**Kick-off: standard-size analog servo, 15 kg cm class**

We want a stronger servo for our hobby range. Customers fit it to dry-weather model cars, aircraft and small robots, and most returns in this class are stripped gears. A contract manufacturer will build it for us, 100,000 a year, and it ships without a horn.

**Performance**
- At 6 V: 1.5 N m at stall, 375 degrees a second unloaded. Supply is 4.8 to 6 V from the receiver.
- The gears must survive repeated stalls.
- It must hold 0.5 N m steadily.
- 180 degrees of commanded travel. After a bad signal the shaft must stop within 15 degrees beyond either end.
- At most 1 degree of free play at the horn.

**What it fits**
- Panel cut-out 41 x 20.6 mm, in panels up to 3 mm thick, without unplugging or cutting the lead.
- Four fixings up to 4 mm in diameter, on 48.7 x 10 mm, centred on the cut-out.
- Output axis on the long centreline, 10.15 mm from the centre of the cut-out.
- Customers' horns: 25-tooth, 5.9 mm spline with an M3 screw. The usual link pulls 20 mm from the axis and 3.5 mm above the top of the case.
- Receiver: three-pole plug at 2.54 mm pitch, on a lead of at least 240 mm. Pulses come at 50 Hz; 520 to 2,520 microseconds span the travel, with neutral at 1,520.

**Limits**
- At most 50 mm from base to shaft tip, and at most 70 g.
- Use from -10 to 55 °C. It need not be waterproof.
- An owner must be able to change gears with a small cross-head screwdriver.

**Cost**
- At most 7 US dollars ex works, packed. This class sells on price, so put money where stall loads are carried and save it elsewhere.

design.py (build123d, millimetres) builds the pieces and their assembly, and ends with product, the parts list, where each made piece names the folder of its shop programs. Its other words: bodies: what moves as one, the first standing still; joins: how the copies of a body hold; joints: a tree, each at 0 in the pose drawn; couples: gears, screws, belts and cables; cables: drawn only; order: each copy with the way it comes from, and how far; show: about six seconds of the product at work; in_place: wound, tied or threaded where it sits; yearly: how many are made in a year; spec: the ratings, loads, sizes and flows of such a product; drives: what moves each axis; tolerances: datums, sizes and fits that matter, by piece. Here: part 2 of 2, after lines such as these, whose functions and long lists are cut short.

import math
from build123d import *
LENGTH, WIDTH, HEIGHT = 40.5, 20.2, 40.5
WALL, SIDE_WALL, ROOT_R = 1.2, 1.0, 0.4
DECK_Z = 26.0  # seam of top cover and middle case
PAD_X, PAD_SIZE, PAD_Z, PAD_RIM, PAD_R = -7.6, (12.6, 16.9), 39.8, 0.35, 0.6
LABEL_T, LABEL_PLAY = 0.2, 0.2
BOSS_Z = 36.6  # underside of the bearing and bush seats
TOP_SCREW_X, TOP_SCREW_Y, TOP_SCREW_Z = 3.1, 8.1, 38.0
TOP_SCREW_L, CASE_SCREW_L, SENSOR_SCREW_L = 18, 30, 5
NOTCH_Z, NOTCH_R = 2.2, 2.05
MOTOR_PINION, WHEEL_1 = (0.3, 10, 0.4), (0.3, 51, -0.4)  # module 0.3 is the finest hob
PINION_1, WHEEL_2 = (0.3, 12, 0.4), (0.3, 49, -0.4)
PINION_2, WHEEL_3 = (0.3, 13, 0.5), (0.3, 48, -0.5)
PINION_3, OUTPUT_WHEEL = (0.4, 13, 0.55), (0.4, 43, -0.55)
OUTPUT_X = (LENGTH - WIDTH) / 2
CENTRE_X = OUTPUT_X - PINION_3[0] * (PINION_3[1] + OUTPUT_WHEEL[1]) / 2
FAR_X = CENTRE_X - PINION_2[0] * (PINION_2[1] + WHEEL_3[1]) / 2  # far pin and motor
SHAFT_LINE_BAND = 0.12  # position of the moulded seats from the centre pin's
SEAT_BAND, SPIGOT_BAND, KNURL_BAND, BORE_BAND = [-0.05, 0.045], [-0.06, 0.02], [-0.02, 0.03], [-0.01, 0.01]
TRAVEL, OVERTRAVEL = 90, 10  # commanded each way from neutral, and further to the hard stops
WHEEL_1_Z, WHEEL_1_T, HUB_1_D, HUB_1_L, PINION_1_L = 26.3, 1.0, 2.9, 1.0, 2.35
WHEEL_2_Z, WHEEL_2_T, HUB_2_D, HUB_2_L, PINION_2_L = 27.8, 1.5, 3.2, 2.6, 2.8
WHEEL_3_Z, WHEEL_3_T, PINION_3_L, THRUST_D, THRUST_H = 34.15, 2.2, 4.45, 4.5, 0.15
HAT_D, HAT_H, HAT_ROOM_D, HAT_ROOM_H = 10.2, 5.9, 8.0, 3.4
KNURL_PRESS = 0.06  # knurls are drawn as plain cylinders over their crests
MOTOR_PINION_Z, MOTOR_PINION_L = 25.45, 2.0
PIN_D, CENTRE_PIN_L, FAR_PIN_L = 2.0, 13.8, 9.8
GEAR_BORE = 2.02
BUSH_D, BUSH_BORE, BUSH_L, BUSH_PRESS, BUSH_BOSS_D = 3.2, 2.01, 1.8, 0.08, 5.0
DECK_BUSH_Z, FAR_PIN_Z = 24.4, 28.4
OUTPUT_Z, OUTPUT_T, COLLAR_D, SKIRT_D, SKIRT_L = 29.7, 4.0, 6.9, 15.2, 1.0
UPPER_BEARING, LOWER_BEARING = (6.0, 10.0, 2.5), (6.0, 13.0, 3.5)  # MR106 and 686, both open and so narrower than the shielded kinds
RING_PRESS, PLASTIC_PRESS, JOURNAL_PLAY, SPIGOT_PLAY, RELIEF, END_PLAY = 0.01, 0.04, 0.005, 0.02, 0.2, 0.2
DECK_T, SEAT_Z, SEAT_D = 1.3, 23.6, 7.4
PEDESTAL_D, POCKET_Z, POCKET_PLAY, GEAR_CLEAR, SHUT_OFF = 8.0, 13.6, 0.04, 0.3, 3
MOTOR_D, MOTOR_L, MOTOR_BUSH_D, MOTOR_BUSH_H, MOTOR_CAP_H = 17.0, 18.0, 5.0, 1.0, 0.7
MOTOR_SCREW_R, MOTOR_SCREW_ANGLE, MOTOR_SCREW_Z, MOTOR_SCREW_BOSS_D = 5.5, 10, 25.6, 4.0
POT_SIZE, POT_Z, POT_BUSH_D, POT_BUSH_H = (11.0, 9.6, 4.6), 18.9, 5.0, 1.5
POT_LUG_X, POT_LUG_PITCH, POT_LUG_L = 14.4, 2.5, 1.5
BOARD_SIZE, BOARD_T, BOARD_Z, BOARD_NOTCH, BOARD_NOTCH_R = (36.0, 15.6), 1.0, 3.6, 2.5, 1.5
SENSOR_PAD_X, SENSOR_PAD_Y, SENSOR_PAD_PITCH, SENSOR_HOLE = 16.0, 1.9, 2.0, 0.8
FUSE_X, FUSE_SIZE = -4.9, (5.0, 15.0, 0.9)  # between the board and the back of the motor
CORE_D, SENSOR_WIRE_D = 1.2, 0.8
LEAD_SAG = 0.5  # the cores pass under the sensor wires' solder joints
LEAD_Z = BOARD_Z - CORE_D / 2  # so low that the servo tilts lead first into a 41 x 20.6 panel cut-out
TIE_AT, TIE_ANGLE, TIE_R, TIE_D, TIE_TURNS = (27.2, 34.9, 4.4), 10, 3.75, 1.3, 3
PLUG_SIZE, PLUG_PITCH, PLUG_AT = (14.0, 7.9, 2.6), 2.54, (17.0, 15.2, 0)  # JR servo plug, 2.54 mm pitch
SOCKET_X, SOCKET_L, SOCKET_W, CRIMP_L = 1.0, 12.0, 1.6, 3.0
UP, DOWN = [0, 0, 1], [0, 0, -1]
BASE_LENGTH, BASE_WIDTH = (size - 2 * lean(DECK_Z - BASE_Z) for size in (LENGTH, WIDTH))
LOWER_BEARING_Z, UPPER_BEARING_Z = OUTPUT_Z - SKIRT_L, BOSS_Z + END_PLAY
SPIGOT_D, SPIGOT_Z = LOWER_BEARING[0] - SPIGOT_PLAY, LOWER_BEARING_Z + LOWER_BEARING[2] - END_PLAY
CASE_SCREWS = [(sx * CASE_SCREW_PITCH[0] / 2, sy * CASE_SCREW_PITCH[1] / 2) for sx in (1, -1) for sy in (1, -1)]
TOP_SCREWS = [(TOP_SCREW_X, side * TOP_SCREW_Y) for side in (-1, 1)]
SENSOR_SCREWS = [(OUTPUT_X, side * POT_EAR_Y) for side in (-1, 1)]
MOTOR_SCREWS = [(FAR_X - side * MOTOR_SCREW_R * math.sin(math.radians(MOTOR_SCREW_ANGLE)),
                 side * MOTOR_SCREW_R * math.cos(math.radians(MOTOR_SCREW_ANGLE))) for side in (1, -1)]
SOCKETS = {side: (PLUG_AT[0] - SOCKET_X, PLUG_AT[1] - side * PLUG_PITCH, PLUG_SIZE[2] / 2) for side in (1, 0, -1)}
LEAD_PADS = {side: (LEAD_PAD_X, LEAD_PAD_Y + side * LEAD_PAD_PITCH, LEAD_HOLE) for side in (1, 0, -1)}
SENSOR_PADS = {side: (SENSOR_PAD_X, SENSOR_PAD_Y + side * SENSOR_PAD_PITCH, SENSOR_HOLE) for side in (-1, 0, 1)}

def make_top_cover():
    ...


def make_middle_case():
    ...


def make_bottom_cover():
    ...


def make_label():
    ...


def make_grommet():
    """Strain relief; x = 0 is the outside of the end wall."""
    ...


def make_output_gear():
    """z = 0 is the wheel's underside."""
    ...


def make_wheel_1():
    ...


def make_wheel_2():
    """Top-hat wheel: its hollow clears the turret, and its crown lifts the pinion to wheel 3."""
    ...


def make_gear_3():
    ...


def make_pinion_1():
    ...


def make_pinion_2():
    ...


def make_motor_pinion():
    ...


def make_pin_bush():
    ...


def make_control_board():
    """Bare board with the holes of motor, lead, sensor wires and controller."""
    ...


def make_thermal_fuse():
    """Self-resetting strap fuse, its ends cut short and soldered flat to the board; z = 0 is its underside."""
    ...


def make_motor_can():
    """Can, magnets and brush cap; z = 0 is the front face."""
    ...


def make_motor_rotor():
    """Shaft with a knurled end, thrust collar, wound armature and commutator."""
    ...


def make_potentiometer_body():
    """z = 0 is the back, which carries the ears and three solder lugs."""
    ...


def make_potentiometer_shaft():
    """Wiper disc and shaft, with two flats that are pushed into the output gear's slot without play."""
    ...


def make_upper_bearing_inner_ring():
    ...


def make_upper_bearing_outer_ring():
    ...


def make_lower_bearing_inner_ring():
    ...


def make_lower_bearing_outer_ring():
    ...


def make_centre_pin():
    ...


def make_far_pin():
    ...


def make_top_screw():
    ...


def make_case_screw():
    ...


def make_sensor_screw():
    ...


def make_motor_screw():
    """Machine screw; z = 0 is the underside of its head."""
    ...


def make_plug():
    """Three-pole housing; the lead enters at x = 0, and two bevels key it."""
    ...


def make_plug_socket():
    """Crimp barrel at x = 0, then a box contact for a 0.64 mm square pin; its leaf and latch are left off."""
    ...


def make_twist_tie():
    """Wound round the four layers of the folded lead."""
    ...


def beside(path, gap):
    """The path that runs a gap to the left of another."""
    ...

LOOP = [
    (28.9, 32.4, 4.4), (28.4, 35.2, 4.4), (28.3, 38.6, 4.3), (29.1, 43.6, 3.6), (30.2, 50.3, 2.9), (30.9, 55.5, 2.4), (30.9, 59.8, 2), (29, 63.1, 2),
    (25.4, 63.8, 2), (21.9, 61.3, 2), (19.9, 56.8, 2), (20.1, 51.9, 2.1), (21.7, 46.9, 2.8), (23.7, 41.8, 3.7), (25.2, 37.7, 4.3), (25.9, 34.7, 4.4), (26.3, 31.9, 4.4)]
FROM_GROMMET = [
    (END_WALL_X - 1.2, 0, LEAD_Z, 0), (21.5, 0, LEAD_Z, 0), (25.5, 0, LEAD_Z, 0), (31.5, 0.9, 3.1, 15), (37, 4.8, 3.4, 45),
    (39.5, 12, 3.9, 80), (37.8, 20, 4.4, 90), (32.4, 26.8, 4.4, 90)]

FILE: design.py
FOLD = [(24.2, 28.6, 3.8, 90), (20.2, 28, 2.8, 90), (16.2, 28.2, 2.1, 90), (13.2, 25.6, 2, 90), (14, 21.6, 2, 90), (18, 20.6, 2.1, 90),
        (22, 23.2, 2.8, 90), (25.8, 27.2, 3.9, 90)]
TO_PLUG = [(30.2, 27, 4, 90), (32.8, 21.5, 3, 90), (31.4, 16.6, 2.2, 60), (27, PLUG_AT[1], 1.6, 20), (23, PLUG_AT[1], PLUG_SIZE[2] / 2, 0)]
RIBBON = [*FROM_GROMMET, *beside(LOOP, -CORE_D / 2), *FOLD, *beside(LOOP, CORE_D / 2)[::-1], *TO_PLUG]


def lead_core(side):
    """One core of the ribbon, from under the board, where its tinned end is turned up into its hole, to its socket in the plug."""
    x, y, _ = LEAD_PADS[side]
    points = [["case", [x, y, LEAD_Z], [1, 0, 0]],
              ["case", [SENSOR_PAD_X - LEAD_SAG, (y + 2 * side * CORE_D) / 3, LEAD_Z - LEAD_SAG], [1, (side * CORE_D - y) / 4, 0]]]
    middle = [Vector(*row[:3]) for row in RIBBON]
    for k, (here, row) in enumerate(zip(middle, RIBBON)):
        way = (middle[min(k + 1, len(middle) - 1)] - middle[max(k - 1, 0)]).normalized() if row[3] else Vector(1 if k < 3 else -1, 0, 0)
        across = Vector(-way.Y, way.X, 0).normalized().rotate(Axis((0, 0, 0), way), row[3])
        points.append(["case", [round(v, 2) for v in here + across * side * CORE_D], [round(v, 2) for v in way]])
    x, y, z = SOCKETS[side]
    return points + [["case", [end, y, z], [-1, 0, 0]] for end in (PLUG_AT[0], x - CRIMP_L)]


def sensor_wire(side):
    """From a lug of the potentiometer to the board. Its loop of slack lets the board lie beside the case while the sensor's screws are driven."""
    x, y, _ = SENSOR_PADS[side]
    lug_y, loop_y = side * POT_LUG_PITCH, (y + side * POT_LUG_PITCH) / 2 + 1
    return [["case", [POT_LUG_X, lug_y, POT_Z - POT_LUG_L], DOWN], ["case", [10.5, lug_y + 0.5, 14], [-1, 0.2, 0]],
            ["case", [4.5, loop_y, 14], [-1, 0, 0]], ["case", [1.8, loop_y, 11.3], DOWN], ["case", [4.5, loop_y, 8.6], [1, 0, 0]],
            ["case", [x - 3.5, y, 8.6], [1, 0, 0]], ["case", [x, y, BOARD_Z + BOARD_T], DOWN], ["case", [x, y, BOARD_Z], DOWN]]


if __name__ == "__main__":
    bush, socket = make_pin_bush(), make_plug_socket()
    top_screw, case_screw, sensor_screw, motor_screw = make_top_screw(), make_case_screw(), make_sensor_screw(), make_motor_screw()
    assembly = Compound(children=[
        Location() * make_middle_case(),  # Middle case-1
        Location() * make_top_cover(),  # Top cover-1
        Location() * make_bottom_cover(),  # Bottom cover-1
        Location((PAD_X, 0, PAD_Z - LABEL_T)) * make_label(),  # Label-1
        Location((OUTPUT_X, 0, OUTPUT_Z)) * make_output_gear(),  # Output gear-1
        Location((OUTPUT_X, 0, UPPER_BEARING_Z)) * make_upper_bearing_inner_ring(),  # Upper bearing inner ring-1
        Location((OUTPUT_X, 0, UPPER_BEARING_Z)) * make_upper_bearing_outer_ring(),  # Upper bearing outer ring-1
        Location((OUTPUT_X, 0, LOWER_BEARING_Z)) * make_lower_bearing_inner_ring(),  # Lower bearing inner ring-1
        Location((OUTPUT_X, 0, LOWER_BEARING_Z)) * make_lower_bearing_outer_ring(),  # Lower bearing outer ring-1
        Location((CENTRE_X, 0, WHEEL_3_Z)) * make_gear_3(),  # Gear 3-1
        Location((FAR_X, 0, WHEEL_2_Z)) * make_wheel_2(),  # Wheel 2-1
        Location((FAR_X, 0, WHEEL_2_Z + HAT_H), (0, 0, 180 / PINION_2[1])) * make_pinion_2(),  # Pinion 2-1
        Location((CENTRE_X, 0, WHEEL_1_Z)) * make_wheel_1(),  # Wheel 1-1
        Location((CENTRE_X, 0, WHEEL_1_Z + WHEEL_1_T), (0, 0, 180 / PINION_1[1])) * make_pinion_1(),  # Pinion 1-1
        Location((CENTRE_X, 0, DECK_BUSH_Z)) * make_centre_pin(),  # Centre pin-1
        Location((FAR_X, 0, FAR_PIN_Z)) * make_far_pin(),  # Far pin-1
        *[Location((x, 0, z)) * bush for x, z in ((CENTRE_X, DECK_BUSH_Z), (CENTRE_X, BOSS_Z), (FAR_X, BOSS_Z))],  # Pin bush
        Location((FAR_X, 0, SEAT_Z)) * make_motor_can(),  # Motor can-1
        Location((FAR_X, 0, SEAT_Z)) * make_motor_rotor(),  # Motor rotor-1
        Location((FAR_X, 0, MOTOR_PINION_Z)) * make_motor_pinion(),  # Motor pinion-1
        Location((OUTPUT_X, 0, POT_Z)) * make_potentiometer_body(),  # Potentiometer body-1
        Location((OUTPUT_X, 0, POT_Z)) * make_potentiometer_shaft(),  # Potentiometer shaft-1
        Location((0, 0, BOARD_Z)) * make_control_board(),  # Control board-1
        Location((FUSE_X, 0, BOARD_Z + BOARD_T)) * make_thermal_fuse(),  # Thermal fuse-1
        Location((BASE_LENGTH / 2, 0, LEAD_Z)) * make_grommet(),  # Grommet-1
        *[Location((x, y, TOP_SCREW_Z), (0, 0, 20)) * top_screw for x, y in TOP_SCREWS],  # Top screw
        *[Location((x, y, NOTCH_Z), (180, 0, 0)) * case_screw for x, y in CASE_SCREWS],  # Case screw
        *[Location((x, y, POT_Z), (180, 0, 0)) * sensor_screw for x, y in SENSOR_SCREWS],  # Sensor screw
        *[Location((x, y, MOTOR_SCREW_Z)) * motor_screw for x, y in MOTOR_SCREWS],  # Motor screw
        Location(PLUG_AT) * make_plug(),  # Plug-1
        *[Location(place) * socket for place in SOCKETS.values()],  # Plug socket
        Location(TIE_AT, (90, TIE_ANGLE, -90)) * make_twist_tie(),  # Twist tie-1
    ])

MOTOR = "brushed DC motor 17 x 18, 6 V, 16600 rpm, stall 10 mN m at 3 A, knurled shaft, two M1.6 holes in its front"
SENSOR = "servo potentiometer 5 kOhm linear, 220 degrees"
PLUG = "JR servo plug, 3 crimp sockets, 2.54 mm pitch, 3 A"
CASE = {"material": "PA6-GF30", "finish": "#25292b plastic"}
BRASS = {"material": "brass C360", "finish": "brass"}
HARD = {"material": "case-hardening steel 16MnCr5", "finish": "steel"}


def hinge(name, x, z):
    return {"name": name, "type": "hinge", "on": "case", "moves": name, "at": [x, 0, z], "axis": UP}


def mesh(follows, drive, small, large, between):
    return {"follows": follows, "drive": drive, "ratio": -large[1] / small[1], "between": between}


product = {
    "name": "Standard-size analog servo, 15 kg cm",
    "yearly": 100000,
    "pieces": {
        "Top cover": {"folder": "top_cover", **CASE},
        "Middle case": {"folder": "middle_case", **CASE},
        "Bottom cover": {"folder": "bottom_cover", **CASE},
        "Label": {"folder": "label", "material": "PET", "finish": "#e8362a plastic"},
        "Grommet": {"folder": "grommet", "material": "TPE", "finish": "black rubber"},
        "Output gear": {"folder": "output_gear", "material": "stainless steel 420", "finish": "stainless steel"},
        "Wheel 1": {"folder": "wheel_1", **BRASS},
        "Wheel 2": {"folder": "wheel_2", **BRASS},
        "Gear 3": {"folder": "gear_3", **HARD},
        "Pinion 1": {"folder": "pinion_1", **HARD},
        "Pinion 2": {"folder": "pinion_2", **HARD},
        "Motor pinion": {"folder": "motor_pinion", **BRASS},
        "Pin bush": {"folder": "pin_bush", **BRASS},
        "Control board": {"folder": "control_board", "material": "FR4", "finish": "green plastic"},
        "Thermal fuse": {"bought": "resettable PTC strap fuse, 2.6 A", "material": "PET", "finish": "white plastic", "grams": 0.2},
        "Motor can": {"bought": MOTOR, "material": "steel", "finish": "zinc steel", "grams": 11.5},
        "Motor rotor": {"bought": MOTOR, "material": "steel", "finish": "steel", "grams": 5.5},
        "Potentiometer body": {"bought": SENSOR, "material": "PBT", "finish": "black plastic", "grams": 1.2},
        "Potentiometer shaft": {"bought": SENSOR, "material": "acetal (POM)", "finish": "black plastic", "grams": 0.3},
        "Upper bearing inner ring": {"bought": "ball bearing MR106 6x10x2.5", "material": "bearing steel 100Cr6", "finish": "steel", "grams": 0.2},
        "Upper bearing outer ring": {"bought": "ball bearing MR106 6x10x2.5", "material": "bearing steel 100Cr6", "finish": "steel", "grams": 0.4},
        "Lower bearing inner ring": {"bought": "ball bearing 686 open (ISO 618/6) 6x13x3.5", "material": "bearing steel 100Cr6", "finish": "steel", "grams": 0.6},
        "Lower bearing outer ring": {"bought": "ball bearing 686 open (ISO 618/6) 6x13x3.5", "material": "bearing steel 100Cr6", "finish": "steel", "grams": 1.3},
        "Centre pin": {"bought": "hardened ground needle roller DIN 5402 2x13.8", "material": "bearing steel 100Cr6", "finish": "steel", "grams": 0.34},
        "Far pin": {"bought": "hardened ground needle roller DIN 5402 2x9.8", "material": "bearing steel 100Cr6", "finish": "steel", "grams": 0.24},
        "Top screw": {"bought": f"TAPPING 2x{TOP_SCREW_L}", "finish": "blackened steel"},
        "Case screw": {"bought": f"TAPPING 2x{CASE_SCREW_L}", "finish": "blackened steel"},
        "Sensor screw": {"bought": f"TAPPING 2x{SENSOR_SCREW_L}"},
        "Motor screw": {"bought": "ISO 7045 M1.6x3", "material": "steel", "finish": "zinc steel", "grams": 0.1},
        "Plug": {"bought": PLUG, "material": "PA6", "finish": "black plastic", "grams": 0.2},
        "Plug socket": {"bought": PLUG, "material": "phosphor bronze", "finish": "gold", "grams": 0.1},
        "Twist tie": {"bought": "gold foil twist tie", "material": "PET", "finish": "gold", "grams": 0.1},  # foil over a soft wire
    },
    "bodies": {
        "case": ["Middle case-1"],
        "output": ["Output gear-1", "Upper bearing inner ring-1", "Lower bearing outer ring-1", "Potentiometer shaft-1"],
        "gear 3": ["Gear 3-1"],
        "gear 2": ["Wheel 2-1", "Pinion 2-1"],
        "gear 1": ["Wheel 1-1", "Pinion 1-1"],
        "rotor": ["Motor rotor-1", "Motor pinion-1"],
    },
    "joins": [
        # these three and the bushes grip by a knurl
        ["Pinion 1-1", "Wheel 1-1", "press"], ["Pinion 2-1", "Wheel 2-1", "press"], ["Motor pinion-1", "Motor rotor-1", "press"],
        ["Potentiometer shaft-1", "Output gear-1", "press"],
        ["Upper bearing outer ring-1", "Top cover-1", "press"], ["Lower bearing outer ring-1", "Output gear-1", "press"],
        ["Pin bush-1", "Middle case-1", "press"], ["Pin bush-2", "Top cover-1", "press"], ["Pin bush-3", "Top cover-1", "press"],
        # low-strength threadlocker
        ["Motor screw-1", "Motor can-1", "glue"], ["Motor screw-2", "Motor can-1", "glue"],
        ["Control board-1", "Motor can-1", "solder"], ["Thermal fuse-1", "Control board-1", "solder"],
        ["Thermal fuse-1", "Motor can-1", "glue"],  # heat-conducting silicone
        ["Label-1", "Top cover-1", "glue"],
    ],
    "joints": [
        {**hinge("output", OUTPUT_X, BOSS_Z), "range": [-TRAVEL, TRAVEL]},
        hinge("gear 3", CENTRE_X, WHEEL_3_Z),
        hinge("gear 2", FAR_X, WHEEL_3_Z),
        hinge("gear 1", CENTRE_X, WHEEL_1_Z + WHEEL_1_T),
        hinge("rotor", FAR_X, SEAT_Z),
    ],
    "couples": [
        mesh("gear 3", "output", PINION_3, OUTPUT_WHEEL, ["Gear 3-1", "Output gear-1"]),
        mesh("gear 2", "gear 3", PINION_2, WHEEL_3, ["Pinion 2-1", "Gear 3-1"]),
        mesh("gear 1", "gear 2", PINION_1, WHEEL_2, ["Pinion 1-1", "Wheel 2-1"]),
        mesh("rotor", "gear 1", MOTOR_PINION, WHEEL_1, ["Motor pinion-1", "Wheel 1-1"]),
    ],
    # At 6 V the motor stalls at 2.9 A behind lead and bridge: 9.6 mN m x 254.3 x 0.67 is 1.63 N m with lithium grease; 16600 rpm is 392 degrees a second.
    # Holding the rated torque, which the train's friction helps, puts 2.4 W into the motor. Moving it puts in 5 W, which is for a minute at a time.
    "drives": [{"joint": "output", "by": ["Motor can-1", "Motor rotor-1"], "rated": 0.5, "peak": 1.5, "speed": 375, "brake": False}],
    # Supply rail: 4.8 to 6 V, 2.9 A at stall, from the receiver through the plug and the red and brown cores (22 AWG) to J1.
    # Reference rail: 2.5 V, 1 mA, from the regulator in U1 to the potentiometer.
    # Command: 50 Hz pulses on the orange core to U1; 520 to 2520 us span the travel, and trimmer RV2 sets neutral to 1520 us.
    # Motor: bridge Q1 to Q4 (12 A), switched by U1 through Q5 to Q8; its two tabs are soldered into the board at M1, and resettable fuse F1 is in its feed.
    # Potentiometer: three wires to RV1; the middle one is the wiper.
    # There is no brake, fan or stop button: the motor coasts when the pulses end or the supply is cut.
    "cables": [
        *[{"d": CORE_D, "finish": f"{colour} plastic", "through": lead_core(side)} for side, colour in ((1, "#6a2520"), (0, "#8c2119"), (-1, "#b0401c"))],
        *[{"d": SENSOR_WIRE_D, "finish": f"{colour} plastic", "through": sensor_wire(side)} for side, colour in ((-1, "red"), (0, "white"), (1, "black"))],
    ],
    # Thermal fuse, motor, sensor wires and the lead, with its grommet threaded on, are soldered to the board in this order on the bench, before any of them goes into the case.
    # The train is greased before the top cover, and RV2 is trimmed before the bottom cover; these three have no step
    "order": [
        {"put": ["Middle case-1"]},
        {"put": ["Pin bush-1"], "from": UP, "travel": 10},
        {"group": "gear 1", "steps": [{"put": ["Wheel 1-1"]}, {"put": ["Pinion 1-1"], "from": UP, "travel": 5}]},
        {"put": ["@gear 1"], "path": [[0, 4.5, 0], [0, 0, 15]]},
        {"put": ["Centre pin-1"], "from": UP, "travel": 16},
        {"group": "electrics", "steps": [
            {"put": ["Motor can-1", "Motor rotor-1"]},
            {"put": ["Motor pinion-1"], "from": UP, "travel": 5},
            {"put": ["Thermal fuse-1"], "from": DOWN, "travel": 12},
            {"put": ["Control board-1"], "from": DOWN, "travel": 12}]},
        {"put": ["Potentiometer body-1", "Potentiometer shaft-1"], "from": DOWN, "travel": 35},
        {"put": ["Sensor screw-1", "Sensor screw-2"], "from": DOWN, "travel": 25},
        {"put": ["@electrics"], "from": DOWN, "travel": 28},
        {"put": ["Motor screw-1", "Motor screw-2"], "from": UP, "travel": 16},
        {"put": ["Grommet-1"], "from": DOWN, "travel": 10},
        {"put": ["Far pin-1"], "from": UP, "travel": 16},
        {"group": "gear 2", "steps": [{"put": ["Wheel 2-1"]}, {"put": ["Pinion 2-1"], "from": UP, "travel": 5}]},
        {"put": ["@gear 2"], "from": UP, "travel": 14},
        {"group": "output", "steps": [
            {"put": ["Output gear-1"]},
            {"put": ["Lower bearing inner ring-1", "Lower bearing outer ring-1"], "from": DOWN, "travel": 5}]},
        {"put": ["@output"], "from": UP, "travel": 12},
        {"put": ["Gear 3-1"], "from": UP, "travel": 18},
        {"group": "top", "steps": [
            {"put": ["Top cover-1"]},
            {"put": ["Pin bush-2", "Pin bush-3"], "from": DOWN, "travel": 15},
            {"put": ["Upper bearing inner ring-1", "Upper bearing outer ring-1"], "from": DOWN, "travel": 15}]},
        {"put": ["@top"], "from": UP, "travel": 22},
        {"put": ["Top screw-1", "Top screw-2"], "from": UP, "travel": 28},
        {"put": ["Bottom cover-1"], "from": DOWN, "travel": 10},
        {"put": [f"Case screw-{n}" for n in range(1, 5)], "from": DOWN, "travel": 35},
        {"put": ["Label-1"], "from": UP, "travel": 8},
        {"put": ["Plug-1", "Plug socket-1", "Plug socket-2", "Plug socket-3"], "from": UP, "travel": 50},
        {"put": ["Twist tie-1"], "in_place": "wound"},
    ],
    "show": [
        {"move": {"output": TRAVEL}, "seconds": 1.2},
        {"move": {"output": -TRAVEL}, "seconds": 2},
        {"move": {"output": TRAVEL / 2}, "seconds": 1.5},
        {"move": {"output": -TRAVEL / 3}, "seconds": 0.8},
        {"move": {"output": 0}, "seconds": 0.5},
    ],
    # Every mesh has a gear on the centre pin, so its seat is the datum of the other shaft lines, and each centre distance holds to half the band.
    # At either limit, and with the play of the bores, the teeth do not bind and their contact ratio stays over 1.05.
    "tolerances": {
        "Middle case": {"datums": [[0, WIDTH / 4, DECK_Z], [CENTRE_X, 0, DECK_BUSH_Z + 0.5]], "features": [
            {"at": [CENTRE_X, 0, DECK_BUSH_Z + 0.5], "d": BUSH_D - BUSH_PRESS, "size": SEAT_BAND},
            {"at": [OUTPUT_X, 0, OUTPUT_Z + 1], "d": SPIGOT_D, "size": SPIGOT_BAND, "position": SHAFT_LINE_BAND},
            {"at": [FAR_X, 0, FAR_PIN_Z + 1], "d": PIN_D, "position": SHAFT_LINE_BAND},
            {"at": [FAR_X, 0, SEAT_Z + 1], "d": MOTOR_BUSH_D + POCKET_PLAY, "size": SEAT_BAND, "position": SHAFT_LINE_BAND}]},
        "Top cover": {"datums": [[0, (WIDTH - SIDE_WALL) / 2, DECK_Z], [CENTRE_X, 0, BOSS_Z + 1]], "features": [
            {"at": [CENTRE_X, 0, BOSS_Z + 1], "d": BUSH_D - BUSH_PRESS, "size": SEAT_BAND},
            *[{"at": [x, 0, BOSS_Z + 1], "d": d, "size": SEAT_BAND, "position": SHAFT_LINE_BAND} for x, d in (
                (OUTPUT_X, UPPER_BEARING[1] - PLASTIC_PRESS), (FAR_X, BUSH_D - BUSH_PRESS))]]},
        "Pinion 1": {"features": [{"at": [0, 0, -HUB_1_L / 2], "d": HUB_1_D + KNURL_PRESS, "size": KNURL_BAND}]},
        "Pinion 2": {"features": [{"at": [0, 0, -HUB_2_L / 2], "d": HUB_2_D + KNURL_PRESS, "size": KNURL_BAND}]},
        "Gear 3": {"features": [{"at": [0, 0, 0], "d": GEAR_BORE, "size": BORE_BAND}]},
    },
    # watts, load and the motor's torque are those at stall; the temperatures are an estimate
    "spec": {
        "grams": 60, "volts": 6, "watts": 18, "use": "model vehicle", "celsius": [-10, 55],
        "mates": [["Output gear-1", "M3"]],
        "loads": [{"joint": "output", "newton_metres": 1.5}],
        "work": [{"drive": "rotor", "by": "motor", "out": "output", "travel": 2 * TRAVEL, "newtons": 1500, "rated": 9.6}],
    },
}
